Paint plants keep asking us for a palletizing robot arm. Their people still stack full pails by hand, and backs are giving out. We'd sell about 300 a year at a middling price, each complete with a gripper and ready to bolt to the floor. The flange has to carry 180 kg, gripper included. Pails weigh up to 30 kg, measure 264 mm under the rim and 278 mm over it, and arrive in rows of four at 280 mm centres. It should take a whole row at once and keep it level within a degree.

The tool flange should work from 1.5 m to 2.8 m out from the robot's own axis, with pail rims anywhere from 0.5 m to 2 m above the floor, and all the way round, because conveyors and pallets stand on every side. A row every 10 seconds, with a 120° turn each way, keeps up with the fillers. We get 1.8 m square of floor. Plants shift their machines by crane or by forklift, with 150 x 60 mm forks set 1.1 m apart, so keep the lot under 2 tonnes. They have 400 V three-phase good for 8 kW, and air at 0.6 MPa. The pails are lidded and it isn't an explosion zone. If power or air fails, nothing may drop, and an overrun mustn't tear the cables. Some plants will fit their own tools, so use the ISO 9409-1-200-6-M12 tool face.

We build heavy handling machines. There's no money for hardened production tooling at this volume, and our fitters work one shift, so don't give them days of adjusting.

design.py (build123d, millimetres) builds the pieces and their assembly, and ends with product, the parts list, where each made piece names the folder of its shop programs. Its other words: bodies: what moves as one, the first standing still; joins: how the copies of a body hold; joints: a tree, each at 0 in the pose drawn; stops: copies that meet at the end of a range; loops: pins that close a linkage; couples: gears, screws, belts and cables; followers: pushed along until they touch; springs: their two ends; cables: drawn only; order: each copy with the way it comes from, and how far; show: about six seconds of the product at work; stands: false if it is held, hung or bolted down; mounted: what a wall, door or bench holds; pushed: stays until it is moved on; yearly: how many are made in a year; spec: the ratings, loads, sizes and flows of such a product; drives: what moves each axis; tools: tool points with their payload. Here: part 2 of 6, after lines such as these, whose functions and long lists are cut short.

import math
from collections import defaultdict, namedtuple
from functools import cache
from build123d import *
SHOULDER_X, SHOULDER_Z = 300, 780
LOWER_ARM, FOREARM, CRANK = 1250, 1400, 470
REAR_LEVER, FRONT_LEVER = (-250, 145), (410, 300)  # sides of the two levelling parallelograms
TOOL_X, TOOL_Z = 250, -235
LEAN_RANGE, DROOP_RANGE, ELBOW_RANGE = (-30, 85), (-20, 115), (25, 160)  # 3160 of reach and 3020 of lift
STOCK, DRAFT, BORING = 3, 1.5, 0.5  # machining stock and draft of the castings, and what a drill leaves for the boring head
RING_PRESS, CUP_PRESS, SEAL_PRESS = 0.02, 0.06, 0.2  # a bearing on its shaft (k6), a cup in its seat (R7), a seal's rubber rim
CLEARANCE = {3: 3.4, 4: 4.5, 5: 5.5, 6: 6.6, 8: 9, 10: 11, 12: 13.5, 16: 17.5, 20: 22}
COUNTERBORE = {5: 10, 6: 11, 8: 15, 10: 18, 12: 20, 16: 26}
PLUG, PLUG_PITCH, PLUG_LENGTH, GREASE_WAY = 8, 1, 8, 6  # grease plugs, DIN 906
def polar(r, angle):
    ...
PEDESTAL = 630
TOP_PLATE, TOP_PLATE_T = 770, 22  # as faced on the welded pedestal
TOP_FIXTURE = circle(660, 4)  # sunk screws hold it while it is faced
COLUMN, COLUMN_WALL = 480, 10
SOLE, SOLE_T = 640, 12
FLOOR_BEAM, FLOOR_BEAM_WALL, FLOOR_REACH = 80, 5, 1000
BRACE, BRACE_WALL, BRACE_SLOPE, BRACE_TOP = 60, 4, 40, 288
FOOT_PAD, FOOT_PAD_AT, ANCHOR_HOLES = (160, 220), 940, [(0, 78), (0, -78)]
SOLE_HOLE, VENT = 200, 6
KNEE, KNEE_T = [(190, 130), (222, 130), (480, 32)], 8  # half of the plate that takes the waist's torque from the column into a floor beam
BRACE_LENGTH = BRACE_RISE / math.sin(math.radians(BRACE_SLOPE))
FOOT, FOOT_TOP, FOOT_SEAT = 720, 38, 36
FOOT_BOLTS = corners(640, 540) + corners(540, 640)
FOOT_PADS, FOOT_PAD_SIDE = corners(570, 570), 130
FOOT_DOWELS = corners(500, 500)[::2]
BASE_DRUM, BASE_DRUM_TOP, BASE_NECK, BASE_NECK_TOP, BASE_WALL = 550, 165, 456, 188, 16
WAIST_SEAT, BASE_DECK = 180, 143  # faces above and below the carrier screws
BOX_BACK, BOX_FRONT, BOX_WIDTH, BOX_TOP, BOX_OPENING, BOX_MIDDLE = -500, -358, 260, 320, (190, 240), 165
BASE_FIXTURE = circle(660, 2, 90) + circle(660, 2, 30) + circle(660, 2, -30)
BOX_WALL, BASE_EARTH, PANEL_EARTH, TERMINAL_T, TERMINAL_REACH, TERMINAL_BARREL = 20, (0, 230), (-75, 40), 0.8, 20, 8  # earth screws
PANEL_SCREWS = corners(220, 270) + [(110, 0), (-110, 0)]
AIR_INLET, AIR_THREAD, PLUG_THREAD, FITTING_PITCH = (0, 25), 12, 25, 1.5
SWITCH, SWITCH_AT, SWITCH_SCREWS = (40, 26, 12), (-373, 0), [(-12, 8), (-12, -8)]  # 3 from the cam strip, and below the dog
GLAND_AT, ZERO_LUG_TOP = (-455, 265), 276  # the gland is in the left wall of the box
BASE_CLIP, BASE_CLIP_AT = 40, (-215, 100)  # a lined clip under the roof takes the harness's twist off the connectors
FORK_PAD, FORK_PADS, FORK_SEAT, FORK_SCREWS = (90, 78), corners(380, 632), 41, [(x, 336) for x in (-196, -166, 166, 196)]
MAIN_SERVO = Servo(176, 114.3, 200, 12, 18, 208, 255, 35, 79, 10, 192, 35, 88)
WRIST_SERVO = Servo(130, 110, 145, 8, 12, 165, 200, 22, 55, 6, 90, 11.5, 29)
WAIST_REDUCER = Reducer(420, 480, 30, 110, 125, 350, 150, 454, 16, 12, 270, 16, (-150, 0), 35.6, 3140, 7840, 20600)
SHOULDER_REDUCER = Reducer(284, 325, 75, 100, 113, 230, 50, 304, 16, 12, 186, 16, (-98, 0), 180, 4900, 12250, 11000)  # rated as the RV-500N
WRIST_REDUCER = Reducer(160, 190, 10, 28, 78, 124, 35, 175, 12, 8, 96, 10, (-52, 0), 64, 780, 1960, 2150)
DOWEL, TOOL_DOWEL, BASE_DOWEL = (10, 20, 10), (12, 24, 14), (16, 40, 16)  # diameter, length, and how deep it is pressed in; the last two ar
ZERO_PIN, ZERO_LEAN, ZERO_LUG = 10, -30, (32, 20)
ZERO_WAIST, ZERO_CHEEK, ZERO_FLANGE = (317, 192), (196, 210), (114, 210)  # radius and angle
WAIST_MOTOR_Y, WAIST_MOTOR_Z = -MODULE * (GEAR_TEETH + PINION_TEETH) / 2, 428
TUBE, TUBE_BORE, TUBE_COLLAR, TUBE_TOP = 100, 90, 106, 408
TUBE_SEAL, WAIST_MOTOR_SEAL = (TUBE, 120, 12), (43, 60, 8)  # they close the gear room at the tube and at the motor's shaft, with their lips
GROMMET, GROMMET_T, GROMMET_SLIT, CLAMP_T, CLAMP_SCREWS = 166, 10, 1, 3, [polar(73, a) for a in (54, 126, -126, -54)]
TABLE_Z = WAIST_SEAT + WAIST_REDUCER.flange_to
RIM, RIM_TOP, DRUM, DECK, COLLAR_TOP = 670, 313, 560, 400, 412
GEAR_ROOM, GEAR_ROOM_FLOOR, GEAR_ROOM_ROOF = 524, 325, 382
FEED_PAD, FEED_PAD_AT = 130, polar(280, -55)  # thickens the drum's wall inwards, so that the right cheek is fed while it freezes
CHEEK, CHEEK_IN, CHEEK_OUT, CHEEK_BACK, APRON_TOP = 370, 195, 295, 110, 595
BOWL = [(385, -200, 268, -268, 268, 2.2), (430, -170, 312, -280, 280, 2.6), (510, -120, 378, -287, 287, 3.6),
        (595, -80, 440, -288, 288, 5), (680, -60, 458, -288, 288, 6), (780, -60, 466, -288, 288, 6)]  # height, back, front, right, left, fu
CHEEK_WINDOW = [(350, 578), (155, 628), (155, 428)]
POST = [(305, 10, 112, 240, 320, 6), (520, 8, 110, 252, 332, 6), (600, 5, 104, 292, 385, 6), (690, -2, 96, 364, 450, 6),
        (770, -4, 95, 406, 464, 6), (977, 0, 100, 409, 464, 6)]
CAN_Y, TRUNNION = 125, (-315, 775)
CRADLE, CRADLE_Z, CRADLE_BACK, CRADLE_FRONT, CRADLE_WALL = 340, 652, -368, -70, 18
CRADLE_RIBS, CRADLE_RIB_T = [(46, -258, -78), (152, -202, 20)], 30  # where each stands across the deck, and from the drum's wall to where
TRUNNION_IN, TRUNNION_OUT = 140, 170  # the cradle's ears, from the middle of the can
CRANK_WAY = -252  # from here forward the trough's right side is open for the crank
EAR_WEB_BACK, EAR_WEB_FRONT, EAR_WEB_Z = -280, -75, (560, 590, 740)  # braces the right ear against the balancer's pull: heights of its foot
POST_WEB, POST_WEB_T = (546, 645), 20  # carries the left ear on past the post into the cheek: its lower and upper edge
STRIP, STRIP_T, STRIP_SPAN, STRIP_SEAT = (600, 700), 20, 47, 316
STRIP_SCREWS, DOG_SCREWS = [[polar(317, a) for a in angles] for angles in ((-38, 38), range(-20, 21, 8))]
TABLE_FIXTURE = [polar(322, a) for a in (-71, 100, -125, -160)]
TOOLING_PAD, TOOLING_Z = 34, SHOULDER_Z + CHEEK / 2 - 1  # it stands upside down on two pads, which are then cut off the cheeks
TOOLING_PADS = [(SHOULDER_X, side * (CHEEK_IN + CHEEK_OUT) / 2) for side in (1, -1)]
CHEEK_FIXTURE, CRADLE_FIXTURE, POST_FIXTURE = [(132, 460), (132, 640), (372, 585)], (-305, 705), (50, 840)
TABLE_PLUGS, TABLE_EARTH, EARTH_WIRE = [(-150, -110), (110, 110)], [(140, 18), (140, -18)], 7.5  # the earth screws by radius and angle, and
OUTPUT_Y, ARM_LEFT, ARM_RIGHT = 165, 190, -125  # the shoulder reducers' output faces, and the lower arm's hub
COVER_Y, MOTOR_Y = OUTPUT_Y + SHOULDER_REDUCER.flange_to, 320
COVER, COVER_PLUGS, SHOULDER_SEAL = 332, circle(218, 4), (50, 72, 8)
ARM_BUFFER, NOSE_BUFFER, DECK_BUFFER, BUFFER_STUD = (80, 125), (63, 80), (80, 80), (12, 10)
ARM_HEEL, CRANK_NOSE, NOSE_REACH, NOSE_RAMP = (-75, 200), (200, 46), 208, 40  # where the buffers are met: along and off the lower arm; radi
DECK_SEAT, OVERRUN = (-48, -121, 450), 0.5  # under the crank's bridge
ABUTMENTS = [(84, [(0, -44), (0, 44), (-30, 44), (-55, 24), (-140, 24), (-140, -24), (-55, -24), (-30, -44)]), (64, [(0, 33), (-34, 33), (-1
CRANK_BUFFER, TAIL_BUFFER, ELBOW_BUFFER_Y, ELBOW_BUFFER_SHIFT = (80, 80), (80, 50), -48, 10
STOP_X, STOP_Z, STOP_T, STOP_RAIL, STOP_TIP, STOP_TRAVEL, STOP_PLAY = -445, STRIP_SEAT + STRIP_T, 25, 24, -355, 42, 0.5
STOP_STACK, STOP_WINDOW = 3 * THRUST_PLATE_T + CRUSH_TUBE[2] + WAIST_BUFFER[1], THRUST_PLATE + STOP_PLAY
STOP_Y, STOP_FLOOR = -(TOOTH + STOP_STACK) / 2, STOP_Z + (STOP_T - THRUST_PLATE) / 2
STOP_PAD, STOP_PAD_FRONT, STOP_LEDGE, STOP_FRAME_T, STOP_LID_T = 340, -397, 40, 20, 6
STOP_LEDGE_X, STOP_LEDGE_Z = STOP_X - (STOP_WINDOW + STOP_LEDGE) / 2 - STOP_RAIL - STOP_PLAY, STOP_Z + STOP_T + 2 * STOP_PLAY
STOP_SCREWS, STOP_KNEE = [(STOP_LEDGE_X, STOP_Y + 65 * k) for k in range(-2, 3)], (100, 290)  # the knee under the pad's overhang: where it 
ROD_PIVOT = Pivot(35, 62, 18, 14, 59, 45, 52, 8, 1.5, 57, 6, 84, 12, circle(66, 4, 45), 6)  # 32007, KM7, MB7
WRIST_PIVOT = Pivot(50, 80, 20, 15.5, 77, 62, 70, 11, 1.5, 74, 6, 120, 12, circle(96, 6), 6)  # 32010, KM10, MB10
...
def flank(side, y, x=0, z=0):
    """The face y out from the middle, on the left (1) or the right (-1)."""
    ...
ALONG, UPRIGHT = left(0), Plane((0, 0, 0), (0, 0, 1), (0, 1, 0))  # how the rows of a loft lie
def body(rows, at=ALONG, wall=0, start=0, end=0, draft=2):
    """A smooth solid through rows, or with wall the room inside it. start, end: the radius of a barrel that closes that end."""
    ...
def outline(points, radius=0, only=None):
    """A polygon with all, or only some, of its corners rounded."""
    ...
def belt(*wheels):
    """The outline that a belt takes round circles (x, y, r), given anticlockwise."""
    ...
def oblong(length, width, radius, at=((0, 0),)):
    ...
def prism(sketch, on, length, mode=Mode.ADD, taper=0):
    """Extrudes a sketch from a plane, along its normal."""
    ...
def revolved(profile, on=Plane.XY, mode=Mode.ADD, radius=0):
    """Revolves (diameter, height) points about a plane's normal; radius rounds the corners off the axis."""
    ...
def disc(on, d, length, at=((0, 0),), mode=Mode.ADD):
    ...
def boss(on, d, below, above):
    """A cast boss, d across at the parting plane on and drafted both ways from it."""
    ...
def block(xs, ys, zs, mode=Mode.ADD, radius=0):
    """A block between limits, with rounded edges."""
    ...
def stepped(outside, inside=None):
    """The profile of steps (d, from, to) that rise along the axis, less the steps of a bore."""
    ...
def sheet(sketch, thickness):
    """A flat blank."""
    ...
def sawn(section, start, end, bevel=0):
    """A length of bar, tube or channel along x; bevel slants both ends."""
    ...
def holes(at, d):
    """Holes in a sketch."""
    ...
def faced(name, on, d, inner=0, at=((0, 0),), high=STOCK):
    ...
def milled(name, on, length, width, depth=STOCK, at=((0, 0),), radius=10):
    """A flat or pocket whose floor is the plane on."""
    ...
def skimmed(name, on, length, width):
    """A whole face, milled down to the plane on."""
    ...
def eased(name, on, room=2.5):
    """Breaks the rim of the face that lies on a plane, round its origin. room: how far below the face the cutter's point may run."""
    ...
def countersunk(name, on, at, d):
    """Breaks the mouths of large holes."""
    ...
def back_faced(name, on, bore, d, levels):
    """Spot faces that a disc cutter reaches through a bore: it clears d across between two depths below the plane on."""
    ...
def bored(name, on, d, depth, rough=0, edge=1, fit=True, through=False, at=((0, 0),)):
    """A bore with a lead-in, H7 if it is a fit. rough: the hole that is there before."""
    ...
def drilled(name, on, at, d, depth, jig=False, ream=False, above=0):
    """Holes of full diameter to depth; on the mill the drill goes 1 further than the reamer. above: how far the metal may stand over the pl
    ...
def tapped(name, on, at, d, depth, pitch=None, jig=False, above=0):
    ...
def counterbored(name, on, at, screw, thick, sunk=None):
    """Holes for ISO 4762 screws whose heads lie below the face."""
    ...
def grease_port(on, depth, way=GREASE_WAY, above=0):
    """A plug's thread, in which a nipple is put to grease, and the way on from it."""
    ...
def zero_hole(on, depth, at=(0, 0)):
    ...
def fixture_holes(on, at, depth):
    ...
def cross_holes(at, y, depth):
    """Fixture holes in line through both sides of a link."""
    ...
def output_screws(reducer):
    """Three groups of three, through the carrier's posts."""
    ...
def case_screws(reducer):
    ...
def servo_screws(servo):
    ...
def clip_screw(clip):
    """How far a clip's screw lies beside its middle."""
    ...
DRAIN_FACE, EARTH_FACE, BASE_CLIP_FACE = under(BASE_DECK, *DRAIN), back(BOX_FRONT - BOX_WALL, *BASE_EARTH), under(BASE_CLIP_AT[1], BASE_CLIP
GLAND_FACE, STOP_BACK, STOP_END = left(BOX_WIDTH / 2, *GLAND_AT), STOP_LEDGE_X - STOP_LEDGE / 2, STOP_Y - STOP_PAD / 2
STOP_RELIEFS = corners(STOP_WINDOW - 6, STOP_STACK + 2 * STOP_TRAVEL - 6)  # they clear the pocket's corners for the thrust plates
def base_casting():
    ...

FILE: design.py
def make_base():
    with BuildPart() as base:
        add(base_casting())
        fixture_holes(top(FOOT_TOP), BASE_FIXTURE, FOOT_TOP)
        milled("foot pads", under(0), FOOT_PAD_SIDE + 6, FOOT_PAD_SIDE + 6, at=FOOT_PADS)
        drilled("foot dowels", under(0), [(x, -y) for x, y in FOOT_DOWELS], BASE_DOWEL[0] + 0.1, BASE_DOWEL[1] - BASE_DOWEL[2] + 2)
        faced("seat of the carrier screws", under(BASE_DECK), 326, TUBE - 12)
        faced("neck", top(BASE_NECK_TOP), BASE_NECK + 6, WAIST_REDUCER.output - 14)
        faced("reducer seat", top(WAIST_SEAT), WAIST_REDUCER.output - 8, TUBE - 12)
        bored("reducer register", top(BASE_NECK_TOP), WAIST_REDUCER.output, BASE_NECK_TOP - WAIST_SEAT, rough=WAIST_REDUCER.output - 12)
        bored("cable tube seat", top(WAIST_SEAT), TUBE, WAIST_SEAT - BASE_DECK, rough=TUBE - 2 * STOCK, through=True)
        drilled("carrier screws", top(WAIST_SEAT), output_screws(WAIST_REDUCER), CLEARANCE[16], WAIST_SEAT - BASE_DECK + 1)
        drilled("carrier dowel", top(WAIST_SEAT), [WAIST_REDUCER.dowel], DOWEL[0], DOWEL[2], ream=True)
        milled("fork bracket pads", top(FORK_SEAT), FORK_PAD[0] + 4, FORK_PAD[1] + 4, at=FORK_PADS)
        tapped("fork bracket screws", top(FORK_SEAT), [(x, side * y) for x, y in FORK_SCREWS for side in (1, -1)], 16, 28)
        faced("bolt seats", top(FOOT_SEAT), 40, at=FOOT_BOLTS, high=FOOT_TOP - FOOT_SEAT)
        drilled("foot bolts", top(FOOT_TOP), FOOT_BOLTS, CLEARANCE[20], FOOT_TOP + STOCK + 1, jig=True)
        tapped("connector plate screws", back(BOX_BACK, 0, BOX_MIDDLE), PANEL_SCREWS, 6, 12, jig=True)
        milled("ledge of the waist's stop", top(STOP_LEDGE_Z, STOP_LEDGE_X, STOP_Y), STOP_LEDGE + 12, STOP_PAD + 6)
        guide, edge = STOP_LEDGE_X + STOP_LEDGE / 2, STOP_PAD_FRONT + STOCK
        milled("way of the stop slide", top(STOP_Z, (guide + edge) / 2, STOP_Y), edge - guide, STOP_PAD + 24, STOP_LEDGE_Z - STOP_Z)
        drilled("corners of the stop's pocket", top(STOP_Z + STOCK, STOP_X, STOP_Y), STOP_RELIEFS, 12, STOP_Z + STOCK - STOP_FLOOR + STOP_PLAY, jig=True)
        milled("stop's pocket", top(STOP_FLOOR, STOP_X, STOP_Y), STOP_WINDOW, STOP_STACK + 2 * STOP_TRAVEL, STOP_Z - STOP_FLOOR, radius=7)
        tapped("stop frame screws", top(STOP_LEDGE_Z), STOP_SCREWS, 16, 28)
        zero_hole(top(ZERO_LUG_TOP), ZERO_LUG[1] + 1, polar(*ZERO_WAIST))
        tapped("clip screw", BASE_CLIP_FACE, [(0, clip_screw(BASE_CLIP))], 6, 12, jig=True)
        tapped("switch screws", top(BOX_TOP, *SWITCH_AT), SWITCH_SCREWS, 3, 9, jig=True)
        tapped("gland", GLAND_FACE, [(0, 0)], 12, BOX_WALL + 3, FITTING_PITCH, jig=True)
        tapped("earth screw", EARTH_FACE, [(0, 0)], 6, BOX_WALL + 2, jig=True)
        tapped("drain fitting", DRAIN_FACE.offset(STOCK), [(0, 0)], AIR_THREAD, 15 + STOCK, FITTING_PITCH, jig=True)
        drilled("drain", DRAIN_FACE.offset(STOCK), [(0, 0)], GREASE_WAY, WAIST_SEAT - BASE_DECK + 2 * STOCK + 1, jig=True)
    return base.part


# ---- Turntable
ANCHOR, CHEEK_PIN = [(SHOULDER_X + x, SHOULDER_Z + z) for x, z in (REAR_LEVER, polar(*ZERO_CHEEK))]


def buffer_seat(size, point, turn, facing, y):
    """The seat of a buffer that is met by a point of a link, which has turned about the shoulder by turn. facing: where its face there looks before that turn."""
    met = Vector(point).rotate(Axis.Z, turn)
    return radial(-size[1], turn + facing + 180, y, SHOULDER_X + met.X, SHOULDER_Z + met.Y)


HEEL_STOP = buffer_seat(ARM_BUFFER, ARM_HEEL, 90 - LEAN_RANGE[0] + OVERRUN, 180, CAN_Y)
NOSE_STOP = buffer_seat(NOSE_BUFFER, polar(*CRANK_NOSE), -DROOP_RANGE[1] - OVERRUN, CRANK_NOSE[1] - 90, (ARM_RIGHT - CHEEK_IN) / 2)
DECK_STOP = top(DECK_SEAT[2], *DECK_SEAT[:2])


@cache
def cradle():
    """The trough behind the shoulder in which the balancer swings."""
    length, inside, (foot, toe_z, tip) = CRADLE_FRONT - CRADLE_BACK, CAN_Y - TRUNNION_IN, EAR_WEB_Z
    with BuildPart() as trough:
        axis = front(CRADLE_BACK, CAN_Y, CRADLE_Z)
        revolved([(0, 0), (CRADLE, 0), (CRADLE, length + 100), (0, length + 100)], axis, radius=45)
        block((CRADLE_FRONT, 200), (-100, 400), (400, 900), Mode.SUBTRACT)
        block((-500, 200), (-100, 400), (CRADLE_Z + 30, 900), Mode.SUBTRACT)
        for y, heel, toe in CRADLE_RIBS:
            prism(outline([(heel, DECK - 8), (toe, DECK - 8), (CRADLE_FRONT - 6, 540), (heel - 40, 540)]), right(y + CRADLE_RIB_T), CRADLE_RIB_T)
        revolved([(0, CRADLE_WALL), (CRADLE - 2 * CRADLE_WALL, CRADLE_WALL), (CRADLE - 2 * CRADLE_WALL, length + 100), (0, length + 100)], axis, Mode.SUBTRACT, 28)
        disc(front(CRADLE_BACK - 10, CAN_Y, TRUNNION[1] - 22), 2 * TRUNNION_IN - 4, 100, mode=Mode.SUBTRACT)
        block((CRANK_WAY, 0), (-100, inside), (535, 900), Mode.SUBTRACT)  # way for the crank
        prism(outline([(EAR_WEB_BACK, foot), (EAR_WEB_FRONT, foot), (EAR_WEB_FRONT, toe_z), (EAR_WEB_BACK + 10, tip), (EAR_WEB_BACK, tip)]), right(inside + CRADLE_WALL), CRADLE_WALL)
        block((EAR_WEB_BACK, CRANK_WAY), (inside - CRADLE_WALL + 2, inside), (toe_z, CRADLE_Z))  # no thin wedge of sand between web and wall
        ear = TRUNNION_OUT - TRUNNION_IN - 4
        prism(belt((*TRUNNION, 46), (-318, 645, 22), (-278, 645, 22)), right(CAN_Y - TRUNNION_IN), ear)
        prism(belt((*TRUNNION, 46), (-318, 645, 22), (20, 570, 24), (20, 625, 24)), right(CAN_Y + TRUNNION_IN + ear), ear)
        block((0, CHEEK_BACK), (CAN_Y + TRUNNION_IN, CAN_Y + TRUNNION_IN + POST_WEB_T), POST_WEB)
        for side in (1, -1):
            disc((left if side > 0 else right)(CAN_Y + side * (TRUNNION_IN + 8), *TRUNNION), 88, TRUNNION_OUT - TRUNNION_IN - 8 + STOCK)
    return trough.part


@cache
def gear_room():
    mouth, bevel = WAIST_REDUCER.body - 2 * STOCK, 5
    with BuildPart() as room:
        revolved([(0, TABLE_Z - 30), (mouth, TABLE_Z - 30), (mouth, GEAR_ROOM_FLOOR), (GEAR_ROOM - 2 * bevel, GEAR_ROOM_FLOOR), (GEAR_ROOM, GEAR_ROOM_FLOOR + bevel),
                  (GEAR_ROOM, GEAR_ROOM_ROOF - bevel), (GEAR_ROOM - 2 * bevel, GEAR_ROOM_ROOF), (0, GEAR_ROOM_ROOF)])
        disc(top(TABLE_Z, *FEED_PAD_AT), FEED_PAD, DECK - TABLE_Z, mode=Mode.SUBTRACT)
        disc(top(GEAR_ROOM_ROOF - 5), TUBE_SEAL[1] - 2 * STOCK, 45)
        disc(top(GEAR_ROOM_FLOOR + 2, 0, WAIST_MOTOR_Y), 124, GEAR_ROOM_ROOF - GEAR_ROOM_FLOOR - 4)
        disc(top(GEAR_ROOM_ROOF - 5, 0, WAIST_MOTOR_Y), 108, 65)
    return room.part


@cache
def turntable_casting():
    with BuildPart() as table:
        # Apron and cheeks
        add(body(BOWL, UPRIGHT, draft=0))
        with BuildPart(mode=Mode.SUBTRACT):
            add(body([*BOWL[:4], (620, *BOWL[3][1:])], UPRIGHT, wall=26, draft=0))
            block((-300, 600), (-CHEEK_IN - 3, CHEEK_IN + 3), (DECK - 2, 700), Mode.INTERSECT)
        block((-300, 600), (-CHEEK_IN - 3, CHEEK_IN + 3), (APRON_TOP, 900), Mode.SUBTRACT)
        prism(outline([(-300, 370), (CHEEK_BACK, 370), (CHEEK_BACK, 700), (140, 790), (-300, 790)]), right(400), 800, Mode.SUBTRACT)
        prism(outline(CHEEK_WINDOW, 20), right(400), 800, Mode.SUBTRACT)
        for side in (1, -1):
            revolved(stepped([(CHEEK, 0, CHEEK_OUT - CHEEK_IN + STOCK)]), flank(side, CHEEK_IN, SHOULDER_X, SHOULDER_Z), radius=6)
        disc(right(400, SHOULDER_X, SHOULDER_Z), SHOULDER_REDUCER.body - 2 * STOCK, 800, mode=Mode.SUBTRACT)
        for side in (1, -1):
            disc(flank(side, OUTPUT_Y + SHOULDER_REDUCER.flange_from + STOCK, SHOULDER_X, SHOULDER_Z), COVER - 4, 100, mode=Mode.SUBTRACT)
        disc(top(TOOLING_Z - 6), TOOLING_PAD - 4, POST[-1][0] - TOOLING_Z + 6, TOOLING_PADS)
        # Abutments of the buffers, inside the apron
        with BuildPart():
            for stop, (width, side) in zip((HEEL_STOP, NOSE_STOP), ABUTMENTS):
                prism(outline(side), Plane(stop.origin, stop.z_dir, (0, -1, 0)).offset(-width / 2), width)
            add(body([*BOWL[:4], (620, *BOWL[3][1:])], UPRIGHT, wall=12, draft=0), mode=Mode.INTERSECT)
        # Drum and rim
        pad = WAIST_REDUCER.flange + 10
        revolved([(0, TABLE_Z - STOCK), (pad, TABLE_Z - STOCK), (pad + 16, TABLE_Z + 3), (RIM, TABLE_Z + 3), (RIM, RIM_TOP), (DRUM + 12, RIM_TOP), (DRUM, RIM_TOP + 8),
                  (DRUM, DECK - 6), (DRUM - 12, DECK), (GROMMET + 22, DECK), (GROMMET + 6, COLLAR_TOP), (0, COLLAR_TOP)], radius=4)
        disc(top(RIM_TOP - 5), 30, STRIP_SEAT - RIM_TOP + 5, STRIP_SCREWS + DOG_SCREWS)
        boss(top(DECK, *DECK_SEAT[:2]), DECK_BUFFER[0] + 2, -5, DECK_SEAT[2] - DECK)
        block((DECK_SEAT[0] - 25, DECK_SEAT[0] + 25), (WAIST_MOTOR_Y + 80, DECK_SEAT[1]), (DECK - 5, WAIST_MOTOR_Z - 3))
        disc(top(RIM_TOP - 5, 0, WAIST_MOTOR_Y), 154, DECK - RIM_TOP + 5)
        prism(oblong(MAIN_SERVO.square + 4, MAIN_SERVO.square + 4, 16), top(DECK - 8, 0, WAIST_MOTOR_Y), WAIST_MOTOR_Z + STOCK - DECK + 8)
        # Anchor post of the rear levelling rod, and the balancer's cradle
        add(body(POST, UPRIGHT, end=52, draft=0))
        add(gear_room(), mode=Mode.SUBTRACT)
        disc(left(REAR_ROD_Y + LUG_FACE - LUG, *ANCHOR), EYE - 4, LUG + STOCK)
        add(cradle())
    return table.part


def make_turntable():
    flange_y = OUTPUT_Y + SHOULDER_REDUCER.flange_from
    with BuildPart() as table:
        add(turntable_casting())
        fixture_holes(top(RIM_TOP), TABLE_FIXTURE, RIM_TOP - TABLE_Z)
        cross_holes(CHEEK_FIXTURE, CHEEK_OUT, CHEEK_OUT - CHEEK_IN + 3)
        for side in (1, -1):
            fixture_holes((left if side > 0 else right)(CAN_Y + side * TRUNNION_OUT, *CRADLE_FIXTURE), [(0, 0)], TRUNNION_OUT - TRUNNION_IN + 2)
        fixture_holes(left(REAR_ROD_Y + LUG_FACE, *POST_FIXTURE), [(0, 0)], LUG + 4)
        seat = under(TABLE_Z)
        faced("reducer face", seat, WAIST_REDUCER.flange + 24, WAIST_REDUCER.body - 14)
        bored("reducer register", seat, WAIST_REDUCER.body, 16, rough=WAIST_REDUCER.body - 2 * STOCK)
        tapped("reducer screws", seat, case_screws(WAIST_REDUCER), 12, 24)
        bored("tube seal seat", under(GEAR_ROOM_ROOF), TUBE_SEAL[1], TUBE_SEAL[2], rough=TUBE_SEAL[1] - 2 * STOCK)
        pad = top(WAIST_MOTOR_Z, 0, WAIST_MOTOR_Y)
        milled("waist motor pad", pad, MAIN_SERVO.square + 6, MAIN_SERVO.square + 6)
        bored("waist motor register", pad, MAIN_SERVO.spigot, WAIST_MOTOR_Z - GEAR_ROOM_ROOF + 3, rough=108, through=True)
        tapped("waist motor screws", pad, servo_screws(MAIN_SERVO), 12, 20)
        for side in (1, -1):
            cheek = flank(side, CHEEK_OUT, SHOULDER_X, SHOULDER_Z)
            faced("cheek", cheek, CHEEK + 2, COVER - 10)
            bored("cover recess", cheek, COVER + 2, CHEEK_OUT - flange_y - STOCK, rough=COVER - 4, fit=False)
            seat = cheek.offset(flange_y - CHEEK_OUT)
            faced("reducer face", seat, COVER + 2, SHOULDER_REDUCER.body - 12)
            bored("reducer register", seat, SHOULDER_REDUCER.body, flange_y - CHEEK_IN, rough=SHOULDER_REDUCER.body - 2 * STOCK, through=True)
            tapped("reducer screws", seat, case_screws(SHOULDER_REDUCER), 12, 27)
            zero_hole(flank(side, CHEEK_OUT, *CHEEK_PIN), CHEEK_OUT - CHEEK_IN)
        ear = TRUNNION_OUT - TRUNNION_IN
        for name, on, depth, face in (("trunnion", left(CAN_Y + TRUNNION_OUT, *TRUNNION), ear, 90), ("trunnion", right(CAN_Y - TRUNNION_OUT, *TRUNNION), ear, 90),
                                      ("anchor", left(REAR_ROD_Y + LUG_FACE, *ANCHOR), LUG, EYE + 12)):
            drilled(f"{name} hole", on.offset(STOCK), [(0, 0)], ROD_PIVOT.track - BORING, STOCK + depth + 1, jig=True)
            pin_seat(name, on, depth, face, rough=ROD_PIVOT.track - BORING)
            eased(f"{name} face", on)
        faced("tooling pads", top(TOOLING_Z), TOOLING_PAD, at=TOOLING_PADS, high=POST[-1][0] - TOOLING_Z)
        tapped("cable clamp screws", top(COLLAR_TOP), CLAMP_SCREWS, 6, 16, jig=True)
        tapped("earth screw", top(DECK), [polar(*at) for at in TABLE_EARTH], 6, 10, jig=True)
        drilled("cam strip screws", top(STRIP_SEAT), STRIP_SCREWS + DOG_SCREWS, CLEARANCE[12], STRIP_SEAT - TABLE_Z, jig=True)
        zero_hole(top(RIM_TOP), RIM_TOP - TABLE_Z, polar(*ZERO_WAIST))
        for stop in (HEEL_STOP, NOSE_STOP, DECK_STOP):
            tapped("buffer stud", stop, [(0, 0)], BUFFER_STUD[0], BUFFER_STUD[1] + 1, jig=True)
        tapped("grease plugs", top(DECK), TABLE_PLUGS, PLUG, DECK - GEAR_ROOM_ROOF + 3, PLUG_PITCH, jig=True)
    return table.part


def pin_seat(name, on, depth, face, pivot=ROD_PIVOT, rough=0):
    """Face, bore and screw holes for a flanged pin."""
    faced(f"{name} face", on, face, max(rough - 6, 0))
    bored(f"{name} bore", on, pivot.track, depth, rough=rough, through=True)
    tapped(f"{name} screws", on, pivot.screws, pivot.screw, 2 * pivot.screw + 2)


@cache
def motor_cover_casting():
    rim, pad = CHEEK_OUT - COVER_Y, MOTOR_Y - COVER_Y
    with BuildPart() as cover:
        revolved([(0, -STOCK), (COVER, -STOCK), (COVER - 2, rim), (262, rim), (252, rim + 5), (0, rim + 5)])
        prism(oblong(MAIN_SERVO.square + 8, MAIN_SERVO.square + 8, 22), top(rim), pad - rim + STOCK, taper=3)
        revolved([(0, -10), (SHOULDER_REDUCER.body - 6, -10), (SHOULDER_REDUCER.body - 8, 11), (246, 11), (240, 23), (0, 23)], mode=Mode.SUBTRACT)
        revolved([(0, 0), (SHOULDER_SEAL[0] + 8, 0), (SHOULDER_SEAL[0] + 4, 70), (0, 70)], mode=Mode.SUBTRACT)
    return cover.part


def make_motor_cover():
    rim, pad = CHEEK_OUT - COVER_Y, top(MOTOR_Y - COVER_Y)
    with BuildPart() as cover:
        add(motor_cover_casting())
        tapped("grease plugs", top(rim + 5), COVER_PLUGS, PLUG, 15, PLUG_PITCH, jig=True)
        faced("reducer face", under(0), COVER + 4, SHOULDER_REDUCER.body - 14)
        bored("reducer register", under(0), SHOULDER_REDUCER.body, 14, rough=240)
        milled("motor pad", pad, MAIN_SERVO.square + 10, MAIN_SERVO.square + 10)
        bored("motor register", pad, MAIN_SERVO.spigot, 12, rough=SHOULDER_SEAL[0])
        bored("seal seat", pad.offset(-12), SHOULDER_SEAL[1], SHOULDER_SEAL[2], rough=SHOULDER_SEAL[0])
        tapped("motor screws", pad, servo_screws(MAIN_SERVO), 12, 20)
        counterbored("reducer screws", top(rim), case_screws(SHOULDER_REDUCER), 12, rim)
        countersunk("reducer screws", top(rim), case_screws(SHOULDER_REDUCER), COUNTERBORE[12])
    return cover.part


# ---- Lower arm
NOTCH_FLOOR = Plane((NOTCH_FROM[0], 0, NOTCH_FROM[1]), (polar(1, NOTCH_SLOPE)[0], 0, polar(1, NOTCH_SLOPE)[1]), (polar(1, NOTCH_SLOPE - 90)[0], 0, polar(1, NOTCH_SLOPE - 90)[1]))
ARM_HATCH_FACE, BEAM_HATCH_FACE = top(ARM_HATCH[1], ARM_HATCH[0]), under(BEAM_HATCH[1], BEAM_HATCH[0])
ARM_EARTH_FACE, BEAM_EARTH_FACE = top(ARM_EARTH[1], ARM_EARTH[0]), under(BEAM_EARTH[1], BEAM_EARTH[0])


def elbow_stop(size, pivot, elbow, closing):
    """The seat of a buffer that is met by the ear of crank or forearm, which turns about a pivot on the lower arm. It stands a little aside, clear of the hatch."""
    x, z = polar(CRANK - ELBOW_BUFFER_SHIFT, elbow)
    return radial(-CRANK_EAR / 2 - size[1], elbow + 90 * closing, ELBOW_BUFFER_Y, pivot + x, z)


CRANK_STOP, TAIL_STOP = elbow_stop(CRANK_BUFFER, 0, ELBOW_RANGE[0] - OVERRUN, 1), elbow_stop(TAIL_BUFFER, LOWER_ARM, ELBOW_RANGE[1] + OVERRUN, -1)


def mirrored(half):
    return half + [(x, -y) for x, y in half[::-1]]


@cache
def lower_arm_skin():
    with BuildPart() as arm:
        add(body(ARM, start=ARM_HUB / 2, end=ARM_EAR / 2))
        boss(left(0), ARM_HUB - 12, ARM_RIGHT - STOCK, ARM_LEFT + STOCK)
        boss(left(0, LOWER_ARM), ARM_EAR - 24, -ELBOW_OUT - STOCK, ELBOW_OUT + STOCK)
        lug = belt((*SPRING_PIN, SPRING_LUG / 2), (ARM_HEEL[0] + 20, ARM_HEEL[1] + 26, 20), (ARM_HEEL[0] + 25, 105, 25), (55, 95, 25))
        for y in (CAN_Y - SPRING_GAP / 2 - 1, CAN_Y + SPRING_GAP / 2 + SPRING_LUG_T + STOCK):
            prism(lug, right(y), SPRING_LUG_T + STOCK - 1)
        for side, length in ((1, SPRING_LUG_T), (-1, SPRING_SEAT - SPRING_GAP - SPRING_LUG_T + 2 * STOCK)):
            disc((left if side > 0 else right)(CAN_Y + side * (SPRING_GAP / 2 - STOCK), *SPRING_PIN), SPRING_BOSS, length)
        prism(oblong(HATCH[0] + 10, HATCH[1] + 10, 16), ARM_HATCH_FACE, -22)
        prism(oblong(44, 130, 12), top(ARM_HATCH[1], ARM_BUMP), -20)
        for stop, (d, _) in ((CRANK_STOP, CRANK_BUFFER), (TAIL_STOP, TAIL_BUFFER)):
            a, b = [stop.from_local_coords((0, side * (d / 2 + 1))) for side in (1, -1)]
            prism(outline([(a.X, 0), (b.X, 0), (b.X, b.Z), (a.X, a.Z)]), right(ELBOW_BUFFER_Y + d / 2 + 2), d + 4)
    return arm.part

@cache
def lower_arm_room():
    with BuildPart() as room:
        add(body(ARM_ROOM, start=150))
        split(bisect_by=NOTCH_FLOOR.offset(-ARM_WALL), keep=Keep.BOTTOM)
        prism(oblong(50, 24, 12), ARM_EARTH_FACE, -30, Mode.SUBTRACT)
        with BuildPart():
            prism(outline(mirrored(NOTCH)), top(-175), 280)
            split(bisect_by=NOTCH_FLOOR, keep=Keep.TOP)
        block((NOTCH_END, NOTCH[-1][0] - 10), (-ELBOW_IN, ELBOW_IN), (0, 100))
        prism(oblong(GUARD_HOLE[1], GUARD_HOLE[2] + 6, 30, [(GUARD_HOLE[0] - 15, 0)]), NOTCH_FLOOR.offset(5), -30)
        prism(oblong(ARM_SLOT_END + 185, ARM_SLOT, 14, [((ARM_SLOT_END - 185) / 2, 0)]), top(-185), 185)
        prism(oblong(170, ARM_SLOT, 14, [(-100, 0)]), top(-20), 205)
        prism(oblong(*ARM_WINDOW[2:], 14, [ARM_WINDOW[:2]]), top(-185), 90)
        prism(oblong(*HATCH_WINDOW, 25), ARM_HATCH_FACE.offset(10), -40)
        disc(right(-80), STUB_BEARING[1] - 2 * STOCK, 60)
        disc(left(OUTPUT_Y + 8), SHOULDER_REDUCER.body, 35)
        disc(right(ELBOW_OUT + 15, LOWER_ARM), ELBOW_PIVOT.track - 2 * STOCK, 2 * ELBOW_OUT + 30)
    return room.part


@cache
def lower_arm_casting():
    with BuildPart() as arm:
        add(lower_arm_skin())
        add(lower_arm_room(), mode=Mode.SUBTRACT)
    return arm.part


def output_seat(on):
    """Recess, register and screw holes for a shoulder reducer's carrier."""
    faced("hub face", on, ARM_HUB + 2, SHOULDER_REDUCER.body - 8)
    bored("reducer recess", on, SHOULDER_REDUCER.body + 6, 17, rough=SHOULDER_REDUCER.body, fit=False)
    faced("recess floor", on.offset(-20), SHOULDER_REDUCER.body + 6)
    bored("carrier register", on.offset(-20), SHOULDER_REDUCER.output, 5, edge=0.8)
    tapped("carrier screws", on.offset(-25), output_screws(SHOULDER_REDUCER), 16, 45)
    drilled("carrier dowel", on.offset(-25), [SHOULDER_REDUCER.dowel], DOWEL[0], DOWEL[2], ream=True)


def make_lower_arm():
    with BuildPart() as arm:
        add(lower_arm_casting())
        cross_holes(ARM_FIXTURE, ELBOW_OUT, 60)
        output_seat(left(ARM_LEFT))
        faced("hub face", right(ARM_RIGHT), ARM_HUB + 2, STUB_BEARING[1] - 12)
        bored("crank bearing seat", right(ARM_RIGHT), STUB_BEARING[1] + BOND, 32, rough=STUB_BEARING[1] - 2 * STOCK, through=True)
        pin_seat("elbow shaft", right(-ELBOW_OUT, LOWER_ARM), ELBOW_OUT - ELBOW_IN, ARM_EAR - 20, ELBOW_PIVOT, ELBOW_PIVOT.track - 2 * STOCK)
        faced("elbow face", left(ELBOW_OUT, LOWER_ARM), ARM_EAR - 20, ELBOW_PIVOT.track - 12)
        bored("elbow sleeve bore", left(ELBOW_OUT, LOWER_ARM), ELBOW_PIVOT.track, ELBOW_OUT - ELBOW_IN, rough=ELBOW_PIVOT.track - 2 * STOCK, through=True)
        for on in (right(ARM_RIGHT), right(-ELBOW_OUT, LOWER_ARM), left(ELBOW_OUT, LOWER_ARM)):
            eased("boss", on)
        lug = left(CAN_Y + SPRING_GAP / 2 + SPRING_LUG_T, *SPRING_PIN)
        faced("spring lug face", lug, 56)
        drilled("spring pin hole", lug.offset(STOCK), [(0, 0)], ROD_END.bore - BORING, SPRING_SEAT + 2 * STOCK + 1, jig=True)
        bored("spring pin bore", lug, ROD_END.bore, SPRING_SEAT + STOCK, rough=ROD_END.bore - BORING, through=True)
        back_faced("seats of the rod end's ball", lug, ROD_END.bore, SPRING_SPOT, [lug.origin.Y - CAN_Y + side * (ROD_END.width / 2 + SPRING_PLAY) for side in (-1, 1)])
        back_faced("seat of the circlip", lug, ROD_END.bore, SPRING_SPOT, [SPRING_SEAT, SPRING_SEAT + 2 * STOCK])
        zero_hole(left(lug.origin.Y + STOCK, *polar(ZERO_CHEEK[0], ZERO_CHEEK[1] + ZERO_LEAN - 90)), SPRING_LUG_T + STOCK)
        tapped("guard screws", NOTCH_FLOOR, GUARD_SCREWS, 6, 10, jig=True)
        tapped("hatch screws", ARM_HATCH_FACE, HATCH_SCREWS, 6, 10, jig=True)
        tapped("earth screws", ARM_EARTH_FACE, EARTH_PAIR, 6, 10, jig=True)
        for stop in (CRANK_STOP, TAIL_STOP):
            tapped("buffer stud", stop, [(0, 0)], BUFFER_STUD[0], BUFFER_STUD[1] + 1, jig=True)
    return arm.part


# ---- Crank
FORK_RIGHT = FORK_LEFT - FORK_WIDTH
CRANK_IN = FORK_RIGHT + FORK_FAR_EAR
CRANK_PARTING = left(FORK_RIGHT + FORK_FAR_EAR / 2)


@cache
def crank_casting():
    ear, half = (-CRANK, 0, CRANK_EAR / 2), FORK_FAR_EAR / 2
    with BuildPart() as crank:
        web = belt((0, 0, CRANK_HUB / 2 - 8), ear, (*CRANK_BRIDGE[0][:2], CRANK_BRIDGE[0][2] + 4))
        for length in (half, -half):
            prism(web, right(CRANK_PARTING.origin.Y), length, taper=DRAFT)
        boss(CRANK_PARTING, CRANK_HUB, -ARM_LEFT - STOCK - CRANK_PARTING.origin.Y, half - 1)
        boss(CRANK_PARTING, 90, 0, half + STOCK)
        nose = [polar(CRANK_HUB / 2 - 14, CRANK_NOSE[1]), polar(NOSE_REACH, CRANK_NOSE[1]), polar(NOSE_REACH, CRANK_NOSE[1] + 6), polar(CRANK_HUB / 2 - 6, CRANK_NOSE[1] + NOSE_RAMP)]
        for length in (ARM_LEFT + CRANK_PARTING.origin.Y - 2, 4 - half):
            prism(outline(nose, 4), right(CRANK_PARTING.origin.Y), length, taper=DRAFT)
        prism(belt(*[(x, z, r + 1) for x, z, r in CRANK_BRIDGE]), right(CRANK_IN - 2), CRANK_IN - FORK_LEFT + FORK_EAR - 4, taper=DRAFT)
        with BuildPart() as inner_ear:
            prism(belt(ear, *[(x, z, r + 2) for x, z, r in CRANK_BRIDGE]), right(FORK_LEFT - FORK_EAR), 1 - FORK_EAR, taper=DRAFT)
            fillet(inner_ear.edges().group_by(Axis.Y)[-1], 6)
        boss(left(FORK_LEFT - 10, -CRANK), EYE - 4, 0, 10 + STOCK)
        revolved([(0, 0), (SHOULDER_REDUCER.body, 0), (SHOULDER_REDUCER.body + 3, 35), (0, 35)], right(-OUTPUT_Y - 8), Mode.SUBTRACT)
    return crank.part


def fork_seat(x):
    """Both ears of a fork for the drive rod."""
    pin_seat("fork pin", left(FORK_LEFT, x), FORK_EAR, EYE)
    bored("nut recess", right(FORK_RIGHT, x), ROD_PIVOT.nut + 10, FORK_NUT_ROOM + 2, fit=False, edge=0)
    bored("fork bush bore", right(FORK_RIGHT + FORK_NUT_ROOM + 2, x), ROD_PIVOT.track, FORK_FAR_EAR - FORK_NUT_ROOM - 2, through=True)


def make_crank():
    with BuildPart() as crank:
        add(crank_casting())
        fixture_holes(right(FORK_RIGHT), CRANK_FIXTURE, FORK_FAR_EAR + 1)
        output_seat(right(-ARM_LEFT))
        zero_hole(right(FORK_RIGHT, *polar(*ZERO_CHEEK)), FORK_FAR_EAR + 1)
        faced("stub face", left(CRANK_IN), 94)
        bored("stub seat", left(CRANK_IN), STUB_SEAT, OUTPUT_Y + CRANK_IN, through=True)
        fork_seat(-CRANK)
    return crank.part


# ---- Forearm
BEAM_PORTS = [radial(BEAM_HUB / 2 - 0.5, 225), radial(BEAM_NOSE / 2 + 6, 255, 0, FOREARM)]  # between the bearings of each hub


@cache
def forearm_skin():
    with BuildPart() as beam:
        add(body(BEAM, start=CRANK_EAR / 2, end=62))
        with BuildPart():
            for length in (ELBOW_HUB - 2, 2 - ELBOW_HUB):
                prism(outline(BEAM_CHEEK, 6), right(0), length, taper=DRAFT)
            prism(outline(mirrored([(-40, ELBOW_HUB + 4), (130, ELBOW_HUB - 1), (370, 72)])), top(-50), 300, Mode.INTERSECT)
        boss(left(0), BEAM_HUB, -ELBOW_HUB - STOCK, ELBOW_HUB + STOCK)
        boss(left(0, FOREARM), BEAM_NOSE, -WRIST_HUB - STOCK, WRIST_HUB + STOCK)
        disc(left(FORK_LEFT - 14, -CRANK), EYE - 4, 14 + STOCK)
        disc(right(FORK_RIGHT + 14, -CRANK), EYE - 4, 14)
        for x, z in BEAM_RIBS:
            for length in (64, -64):
                prism(oblong(26, 24, 5), right(0, x, z - 12), length, taper=DRAFT)
        prism(oblong(HATCH[0] + 10, HATCH[1] + 10, 16), BEAM_HATCH_FACE, -20)
    return beam.part


@cache
def forearm_room():
    with BuildPart() as room:
        add(body([(-420, -76, 56, -139, -51, 6, -95), *BEAM[2:-1], (1340, -78, 50, -95, 95, 8, 0)], wall=BEAM_WALL))
        disc(right(150), BEAM_HUB - 14, 300, mode=Mode.SUBTRACT)
        prism(oblong(50, 24, 12), BEAM_EARTH_FACE, -30, Mode.SUBTRACT)
        prism(oblong(*BEAM_INLET[1:], 30), top(-20, BEAM_INLET[0]), 80)
        prism(oblong(*BEAM_OUTLET[1:], 30), top(47, BEAM_OUTLET[0]), 65)
        prism(oblong(*HATCH_WINDOW, 25), BEAM_HATCH_FACE.offset(10), -40)
        disc(right(ELBOW_HUB + 15), ELBOW_PIVOT.outside - 12, 2 * ELBOW_HUB + 30)
        disc(right(WRIST_HUB + 15, FOREARM), WRIST_PIVOT.outside - 12, 2 * WRIST_HUB + 30)
        prism(outline([(-545, -80), (-330, -80), (-400, 100), (-545, 100)]), right(FORK_LEFT - FORK_EAR), FORK_WIDTH - FORK_EAR - FORK_FAR_EAR)
    return room.part


@cache
def forearm_casting():
    with BuildPart() as beam:
        add(forearm_skin())
        add(forearm_room(), mode=Mode.SUBTRACT)
    return beam.part


def make_forearm():
    with BuildPart() as beam:
        add(forearm_casting())
        cross_holes(BEAM_FIXTURE, WRIST_HUB, 50)
        for side in (1, -1):
            for name, x, hub, seat, pivot, face in (("elbow", 0, ELBOW_HUB, ELBOW_SEAT, ELBOW_PIVOT, BEAM_HUB), ("wrist", FOREARM, WRIST_HUB, WRIST_SEAT, WRIST_PIVOT, BEAM_NOSE)):
                faced(f"{name} hub", flank(side, hub, x), face + 2, pivot.outside - 18)
                bored(f"{name} bearing seat", flank(side, hub, x), pivot.outside - CUP_PRESS, hub - seat, rough=pivot.outside - 12)
        fork_seat(-CRANK)
        tapped("hatch screws", BEAM_HATCH_FACE, HATCH_SCREWS, 6, 10, jig=True)
        tapped("earth screws", BEAM_EARTH_FACE, EARTH_PAIR, 6, 10, jig=True)
        for port in BEAM_PORTS:
            grease_port(port, 31, above=3)
    return beam.part


# ---- Rods
@cache
def rod_casting(rows):
    with BuildPart() as rod:
        add(body(rows))
        for x in (0, rows[-1][0]):
            boss(left(0, x), EYE + 1, -EYE_WIDTH / 2 - STOCK, EYE_WIDTH / 2 + STOCK)
            revolved([(0, -40), (EYE_CORE + 3, -40), (EYE_CORE, 0), (EYE_CORE + 3, 40), (0, 40)], left(0, x), Mode.SUBTRACT)
    return rod.part


def rod_fixture(rows):
    """Fixture holes on the middle line of a rod."""
    line = lambda x: next(-(a[1] + a[2] + (b[1] + b[2] - a[1] - a[2]) * (x - a[0]) / (b[0] - a[0])) / 2 for a, b in zip(rows, rows[1:]) if b[0] >= x)
    return [(x, round(line(x))) for x in (130, 400, rows[-1][0] - 400, rows[-1][0] - 130)]


def eye_port(x, side):
    """At the tip of an eye, over its spacer."""
    return radial(EYE / 2, 0 if x else 180, side * (EYE_SHOULDER + EYE_STACK - EYE_WIDTH) / 2, x)


def rod(rows, sides):
    """A rod with a bearing eye at each end; sides: the side of each eye's cap."""
    with BuildPart() as link:
        add(rod_casting(tuple(rows)))
        fixture_holes(right(-EYE_WIDTH / 2), rod_fixture(rows), EYE_WIDTH)
        for x, side in zip((0, rows[-1][0]), sides):
            for face in (1, -1):
                faced("eye face", flank(face, EYE_WIDTH / 2, x), EYE + 4)
                eased("eye face", flank(face, EYE_WIDTH / 2, x))
            mouth = flank(side, EYE_WIDTH / 2, x)
            bored("bearing seat", mouth, ROD_PIVOT.outside - CUP_PRESS, EYE_WIDTH - EYE_SHOULDER - EYE_CUP, rough=EYE_CORE, edge=2)
            bored("room for the cage", mouth.offset(EYE_SHOULDER + EYE_CUP - EYE_WIDTH), ROD_PIVOT.cage, EYE_CUP, rough=EYE_CORE, edge=0, fit=False)
            bored("seal seat", mouth.offset(EYE_SHOULDER - EYE_WIDTH), EYE_SEAL[1], EYE_SHOULDER - 1.5, rough=EYE_CORE, edge=0)
            bored("seal's way in", flank(-side, EYE_WIDTH / 2, x), EYE_SEAL[1] + 0.4, 2, rough=EYE_CORE, edge=0.5, fit=False)
            tapped("cap screws", mouth, EYE_SCREWS, 5, 12)
            grease_port(eye_port(x, side), (EYE - ROD_PIVOT.outside) / 2 + 1, SPACER_WAY, 1)
    return link.part


def make_drive_rod():
    return rod(DRIVE_ROD, (-1, -1))


def make_rear_rod():
    return rod(REAR_ROD, (-1, 1))


def make_upper_rod():
    return rod(UPPER_ROD, (-1, 1))


# ---- Elbow plate
PLATE_PORT = radial(PLATE_HUB / 2 - 0.5, 270, (PLATE_SEAT + PLATE_STACK) / 2)


def cranked(y):
    """The line of a face of the web, seen from above."""
    bend, straight, offset = PLATE_SWEEP
    return [(500, y), (bend, y), (straight, y + offset), (-340, y + offset)]


@cache
def elbow_plate_casting():
    (inner, outer), (_, straight, offset) = PLATE_WEB, PLATE_SWEEP
    sunk = outline(cranked(outer) + [(-340, 400), (500, 400)], PLATE_BLEND, cranked(outer)[1:3])
    with BuildPart() as plate:
        prism(belt((0, 0, PLATE_NECK), (*FRONT_LEVER, PLATE_ARM + 3), (*REAR_LEVER, PLATE_ARM + 4)), right(inner), -150, taper=DRAFT)
        prism(outline(cranked(inner) + [(-340, outer + offset + 6), (straight, outer + offset + 6), (330, outer + 16), (500, outer + 16)], PLATE_BLEND, cranked(inner)[1:3]),
              top(-100), 500, Mode.INTERSECT)
        # The face is sunk, except for the rib along the top
        with BuildPart(mode=Mode.SUBTRACT):
            prism(sunk, top(-100), 500)
            rise = (FRONT_LEVER[1] - REAR_LEVER[1]) / (FRONT_LEVER[0] - REAR_LEVER[0])
            rib = lambda x: (x, REAR_LEVER[1] + PLATE_ARM - PLATE_RIB + rise * (x - REAR_LEVER[0]))
            prism(outline([(-330, -90), (490, -90), rib(490), rib(-330)]), right(390), 180, Mode.INTERSECT, taper=DRAFT)
        with BuildPart():
            spine = belt((0, 0, PLATE_HUB / 2 - 3), PLATE_SPINE_END, (*REAR_LEVER, EYE / 2 - 6))
            for length in (PLATE_IN - inner, offset + 40):
                prism(spine, right(inner), -length, taper=DRAFT)
            prism(outline(PLATE_SPINE + [(PLATE_SPINE[-1][0], 400), (PLATE_SPINE[0][0], 400)], PLATE_SPINE_BLEND, PLATE_SPINE[1:-1]), top(-100), 500, Mode.INTERSECT)
            prism(sunk, top(-100), 500, Mode.SUBTRACT)
            with BuildPart(mode=Mode.SUBTRACT):
                prism(belt(*SPINE_POCKET), right(PLATE_IN), PLATE_IN - inner - offset, taper=DRAFT)
                prism(outline(SPINE_FLOOR + [(SPINE_FLOOR[-1][0], 0), (SPINE_FLOOR[0][0], 0)], PLATE_BLEND + 40, SPINE_FLOOR[1:2]), top(-100), 500, Mode.INTERSECT)
        prism(outline(PLATE_PAD, 10, PLATE_PAD[2:]), right(inner), -PLATE_PAD_LENGTH, taper=DRAFT)
        boss(left(inner), PLATE_HUB, PLATE_IN - STOCK - inner, PLATE_OUT + STOCK - inner)
        boss(left(inner, *FRONT_LEVER), EYE - 2, UPPER_ROD_Y + LUG_FACE - LUG - inner, UPPER_ROD_Y + LUG_FACE + STOCK - inner)
        rear = REAR_ROD_Y - LUG_FACE - inner - offset
        boss(left(inner + offset, *REAR_LEVER), EYE - 3, rear - STOCK, rear + LUG)
        boss(left(PLATE_BOSS[2], *PLATE_FIXTURE[-1]), PLATE_BOSS[0], PLATE_BOSS[1] - PLATE_BOSS[2], 0)
        disc(right(300), PLATE_SEAL[1] - 2 * STOCK, 200, mode=Mode.SUBTRACT)
        disc(right(400), LUG_CORE, 260, [FRONT_LEVER, REAR_LEVER], Mode.SUBTRACT)
    return plate.part


def make_elbow_plate():
    with BuildPart() as plate:
        add(elbow_plate_casting())
        fixture_holes(right(PLATE_WEB[0]), PLATE_FIXTURE, PLATE_WEB[1] - PLATE_WEB[0] + PLATE_SWEEP[2] - 15)
        faced("hub face", right(PLATE_IN), PLATE_HUB + 2, PLATE_SEAL[1] - 12)
        bored("seal seat", right(PLATE_IN), PLATE_SEAL[1], PLATE_SEAT - PLATE_IN, rough=PLATE_SEAL[1] - 2 * STOCK, through=True)
        pin_seat("rear pin", right(REAR_ROD_Y - LUG_FACE, *REAR_LEVER), LUG, EYE + 6, rough=LUG_CORE)
        hub = left(PLATE_OUT)
        faced("cap face", hub, PLATE_HUB + 2, PLATE_SEAL[1] - 12)
        bored("bearing seat", hub, ELBOW_PIVOT.outside - CUP_PRESS, PLATE_OUT - PLATE_SEAT - PLATE_CUP, rough=PLATE_SEAL[1] - 2 * STOCK, edge=2.7)
        bored("room for the cage", left(PLATE_SEAT + PLATE_CUP), ELBOW_PIVOT.cage, PLATE_CUP, rough=PLATE_SEAL[1] - 2 * STOCK, edge=0, fit=False)
        grease_port(PLATE_PORT, (PLATE_HUB - ELBOW_PIVOT.outside) / 2 + 1, SPACER_WAY, 1)
        tapped("cap screws", hub, ELBOW_CAP_SCREWS, 6, 14)
        pin_seat("front pin", left(UPPER_ROD_Y + LUG_FACE, *FRONT_LEVER), LUG, EYE + 8, rough=LUG_CORE)
        for on in (right(PLATE_IN), hub, right(REAR_ROD_Y - LUG_FACE, *REAR_LEVER), left(UPPER_ROD_Y + LUG_FACE, *FRONT_LEVER)):
            eased("boss", on)
        drilled("lifting hole", left(PLATE_WEB[1], *PLATE_HOLE[:2]), [(0, 0)], PLATE_HOLE[2], PLATE_WEB[1] - PLATE_WEB[0] + 1)
    return plate.part


# ---- Wrist housing
JUNCTION_FACE, WRIST_EARTH_FACE = front(*JUNCTION_AT), top(WRIST_MOTOR_Z - 3, *WRIST_EARTH)
WRIST_GREASE = [flank(side, WRIST_GREASE_Y, TOOL_X, WRIST_GREASE_Z) for side in (1, -1)]


@cache
def wrist_casting():
    with BuildPart() as wrist:
        add(body(HORN, UPRIGHT, draft=0))
        # The right side is cut down to the top of the barrel; the horn rises from the front and left
        prism(outline([(-200, WRIST_TOP), (-45, WRIST_TOP), (55, 235), (-200, 235)]), front(50), 450, Mode.SUBTRACT)
        prism(outline([(-60, 38), (70, 38), (100, 85), (100, 200), (-60, 200)]), front(100), 110, Mode.SUBTRACT)
        for y in (WRIST_OUT - 9, -WRIST_IN):
            with BuildPart() as ear:
                prism(belt((0, 0, WRIST_EAR / 2), (42, WRIST_FLOOR + 10, 10), (215, WRIST_FLOOR + 10, 10), (190, 18, 12)), right(y), WRIST_OUT - 9 - WRIST_IN)
                fillet(ear.edges().group_by(Axis.Y)[-1 if y > 0 else 0], 8)
        block((50, 190), (-WRIST_IN - 6, WRIST_IN + 6), (WRIST_FLOOR + 2, WRIST_FLOOR + 18))
        for side in (1, -1):
            disc(flank(side, WRIST_IN + 10), WRIST_EAR - 4, WRIST_OUT + STOCK - WRIST_IN - 10)
        revolved([(0, BARREL_BOTTOM - STOCK), (BARREL - 4, BARREL_BOTTOM - STOCK), (BARREL - 2, -110), (0, -110)], top(0, TOOL_X))
        disc(top(BARREL_BOTTOM + 1, TOOL_X), ZERO_LUG[0] - 6, WRIST_FLOOR + 4 - BARREL_BOTTOM, [polar(*ZERO_FLANGE)])
        disc(left(UPPER_ROD_Y - LUG_FACE - STOCK, *FRONT_LEVER), EYE - 2, LUG + STOCK)
        prism(oblong(JUNCTION[0] + 4, JUNCTION[1] + 4, 8), JUNCTION_FACE, -40)
        prism(oblong(*WRIST_PAD, 4), left(*WRIST_PAD_AT), -14)
        prism(oblong(*WRIST_WELL), top(WRIST_MOTOR_Z - 3, TOOL_X), 450, Mode.SUBTRACT)
        prism(oblong(WRIST_SERVO.square + 4, WRIST_SERVO.square + 4, 12), top(WRIST_MOTOR_Z - 5, TOOL_X), 5 + STOCK)
        disc(right(WRIST_OUT + 10), WRIST_PIVOT.track - 2 * STOCK, 2 * WRIST_OUT + 20, mode=Mode.SUBTRACT)
        mouth, roof = WRIST_REDUCER.body - 2 * STOCK, WRIST_OUTPUT + WRIST_REDUCER.length + 3
        revolved([(0, BARREL_BOTTOM - 10), (mouth, BARREL_BOTTOM - 10), (mouth - 2, roof), (0, roof)], top(0, TOOL_X), Mode.SUBTRACT, 3)
        prism(oblong(*JUNCTION_ROOM[:2], 12), JUNCTION_FACE.offset(5), -70, Mode.SUBTRACT)
        disc(right(200, *FRONT_LEVER), LUG_CORE, 200, mode=Mode.SUBTRACT)
    return wrist.part


def make_wrist_housing():
    with BuildPart() as wrist:
        add(wrist_casting())
        cross_holes(WRIST_FIXTURE, WRIST_OUT, WRIST_OUT - WRIST_IN + 2)
        fixture_holes(right(20), [HORN_FIXTURE], 120)
        fixture_holes(under(WRIST_FLOOR), WRIST_FLOOR_FIXTURE, 20)
        fixture_holes(top(WRIST_MOTOR_Z + STOCK, TOOL_X), [(0, 0)], 36)
        seat = under(BARREL_BOTTOM, TOOL_X)
        faced("reducer face", seat, BARREL, WRIST_REDUCER.body - 12)
        eased("reducer face", seat, room=0.9)
        bored("reducer register", seat, WRIST_REDUCER.body, WRIST_OUTPUT + WRIST_REDUCER.length - BARREL_BOTTOM, rough=WRIST_REDUCER.body - 2 * STOCK - 2)
        tapped("reducer screws", seat, case_screws(WRIST_REDUCER), 8, 20)
        pad = top(WRIST_MOTOR_Z, TOOL_X)
        milled("motor pad", pad, WRIST_SERVO.square + 6, WRIST_SERVO.square + 6)
        bored("motor register", pad, WRIST_SERVO.spigot, 10)
        bored("seal seat", pad.offset(-10), WRIST_MOTOR_SEAL[1], WRIST_MOTOR_SEAL[2], edge=0.8)
        bored("shaft way", pad.offset(-10 - WRIST_MOTOR_SEAL[2]), WRIST_MOTOR_SEAL[0] + 6, 12, fit=False, edge=0, through=True)
        tapped("motor screws", pad, servo_screws(WRIST_SERVO), 8, 16)
        pin_seat("wrist shaft", right(-WRIST_OUT), WRIST_OUT - WRIST_IN, WRIST_EAR, WRIST_PIVOT, WRIST_PIVOT.track - 2 * STOCK)
        pin_seat("wrist sleeve", left(WRIST_OUT), WRIST_OUT - WRIST_IN, WRIST_EAR, WRIST_PIVOT, WRIST_PIVOT.track - 2 * STOCK)
        for side in (1, -1):
            eased("ear", flank(side, WRIST_OUT))
        pin_seat("horn pin", right(UPPER_ROD_Y - LUG_FACE, *FRONT_LEVER), LUG, EYE + 6, rough=LUG_CORE)
        tapped("junction box screws", JUNCTION_FACE, JUNCTION_SCREWS, 5, 12, jig=True)
        for port in WRIST_GREASE:
            faced("seat of the grease plug", port, WRIST_GREASE_SPOT[0], high=WRIST_GREASE_SPOT[1])
            grease_port(port, WRIST_GREASE_Y - WRIST_REDUCER.body / 2 + 10)
        zero_hole(under(BARREL_BOTTOM, TOOL_X), ZERO_LUG[1], polar(ZERO_FLANGE[0], -ZERO_FLANGE[1]))
        tapped("earth screw", WRIST_EARTH_FACE, [(0, 0)], 6, 10, jig=True)
    return wrist.part


# ---- Balancer can
CAN_PORT_FACE = radial(-0.5, 45, 0, *CAN_PORT)


@cache
def can_skin():
    x, r = CAN_PORT
    with BuildPart() as can:
        revolved(stepped([(CAN, CAN_BACK, CAN_FRONT)]), front(0))
        fillet(can.edges().group_by(Axis.X)[-1], 24)
        revolved([(0, x - 12), (2 * r + 24, x - 12), (2 * r - 16, x + 8), (72, CAN_NOSE), (0, CAN_NOSE)], front(0))
        boss(left(0), 84, -CAN_BOSS - STOCK, CAN_BOSS + STOCK)
    return can.part


@cache
def can_room():
    """The wall closes in round the outer spring's seat, and a spigot centres the inner one."""
    inside, spigot = CAN - 2 * CAN_WALL, INNER_SPRING.outer - 2 * INNER_SPRING.wire - 4
    with BuildPart() as room:
        revolved([(0, CAN_BACK - 20), (CAN_MOUTH, CAN_BACK - 20), (CAN_MOUTH, CAN_BACK + 24), (inside, CAN_BACK + 44), (inside, CAN_FLOOR - 40), (CAN_MOUTH, CAN_FLOOR - 12),
                  (CAN_MOUTH, CAN_FLOOR), (spigot, CAN_FLOOR), (spigot - 2, CAN_FLOOR - 12), (CAN_GUIDE, CAN_FLOOR - 22), (CAN_GUIDE, CAN_GUIDE_END), (0, CAN_GUIDE_END)], front(0))
        disc(front(CAN_GUIDE_END - 10), ROD_BUSH[1] - 2 * STOCK, CAN_NOSE - CAN_GUIDE_END + 30)
    return room.part


def make_balancer_can():
    with BuildPart() as can:
        add(can_skin())
        add(can_room(), mode=Mode.SUBTRACT)
        for side in (1, -1):
            faced("trunnion boss", flank(side, CAN_BOSS), 82)
            bored("trunnion bush seat", flank(side, CAN_BOSS), TRUNNION_BUSH[1], TRUNNION_BUSH[2] + 1)
        drilled("rod bush seat", front(CAN_NOSE), [(0, 0)], ROD_BUSH[1], CAN_NOSE - CAN_GUIDE_END + 3, jig=True, ream=True)
        drilled("wiper seat", front(CAN_NOSE), [(0, 0)], WIPER[1], WIPER[2], jig=True, ream=True)
        grease_port(CAN_PORT_FACE, CAN_PORT[1], above=1)
        tapped("lid screws", back(CAN_BACK), CAN_SCREWS, 6, 17, jig=True)
    return can.part


# ---- Pedestal
def box_tube(w, h, wall):
    return {"type": "box", "w": w, "h": h, "wall": wall, "r": 1.5 * wall}


def make_sole():
    with BuildPart() as sole:
        with BuildSketch(mode=Mode.PRIVATE) as blank:
            Circle(SOLE / 2)
            holes([(0, 0)], SOLE_HOLE)
        sheet(blank.sketch, SOLE_T)
    return sole.part


def make_column():
    with BuildPart() as column:
        sawn({"type": "tube", "d": COLUMN, "wall": COLUMN_WALL}, SOLE_T, PEDESTAL - TOP_PLATE_T)
    return column.part

def make_top_plate():
    with BuildPart() as plate:
        with BuildSketch(mode=Mode.PRIVATE) as blank:
            RectangleRounded(TOP_PLATE, TOP_PLATE, 20)
            holes(FOOT_BOLTS, CLEARANCE[20])
        sheet(blank.sketch, TOP_PLATE_T + STOCK)
        fixture_holes(top(TOP_PLATE_T + STOCK), TOP_FIXTURE, TOP_PLATE_T + STOCK + 1)
        drilled("room for their heads", top(TOP_PLATE_T + STOCK), TOP_FIXTURE, COUNTERBORE[8], STOCK + 8, jig=True)
        skimmed("mounting face", top(TOP_PLATE_T), TOP_PLATE, TOP_PLATE)
        eased("underside", under(0))
        eased("mounting face", top(TOP_PLATE_T))
        drilled("dowels", top(TOP_PLATE_T), FOOT_DOWELS, BASE_DOWEL[0], BASE_DOWEL[2], ream=True)
    return plate.part


def make_floor_beam():
    with BuildPart() as beam:
        sawn(box_tube(FLOOR_BEAM, FLOOR_BEAM, FLOOR_BEAM_WALL), COLUMN / 2, FLOOR_REACH)
    return beam.part


def make_knee_plate():
    with BuildPart() as knee:
        with BuildSketch(mode=Mode.PRIVATE) as blank:
            add(outline(mirrored(KNEE)[::-1]))
            holes([(0, 0)], COLUMN)
        sheet(blank.sketch, KNEE_T)
    return knee.part


def make_brace():
    with BuildPart() as brace:
        sawn(box_tube(BRACE, BRACE, BRACE_WALL), 0, BRACE_LENGTH, 90 - BRACE_SLOPE)
        drilled("weld vent", under(-BRACE / 2), [(BRACE_LENGTH / 2, 0)], VENT, BRACE_WALL + 1, jig=True)
    return brace.part


def make_foot_pad():
    with BuildPart() as pad:
        with BuildSketch(mode=Mode.PRIVATE) as blank:
            RectangleRounded(*FOOT_PAD, 15)
            holes(ANCHOR_HOLES, CLEARANCE[20])
        sheet(blank.sketch, SOLE_T)
    return pad.part
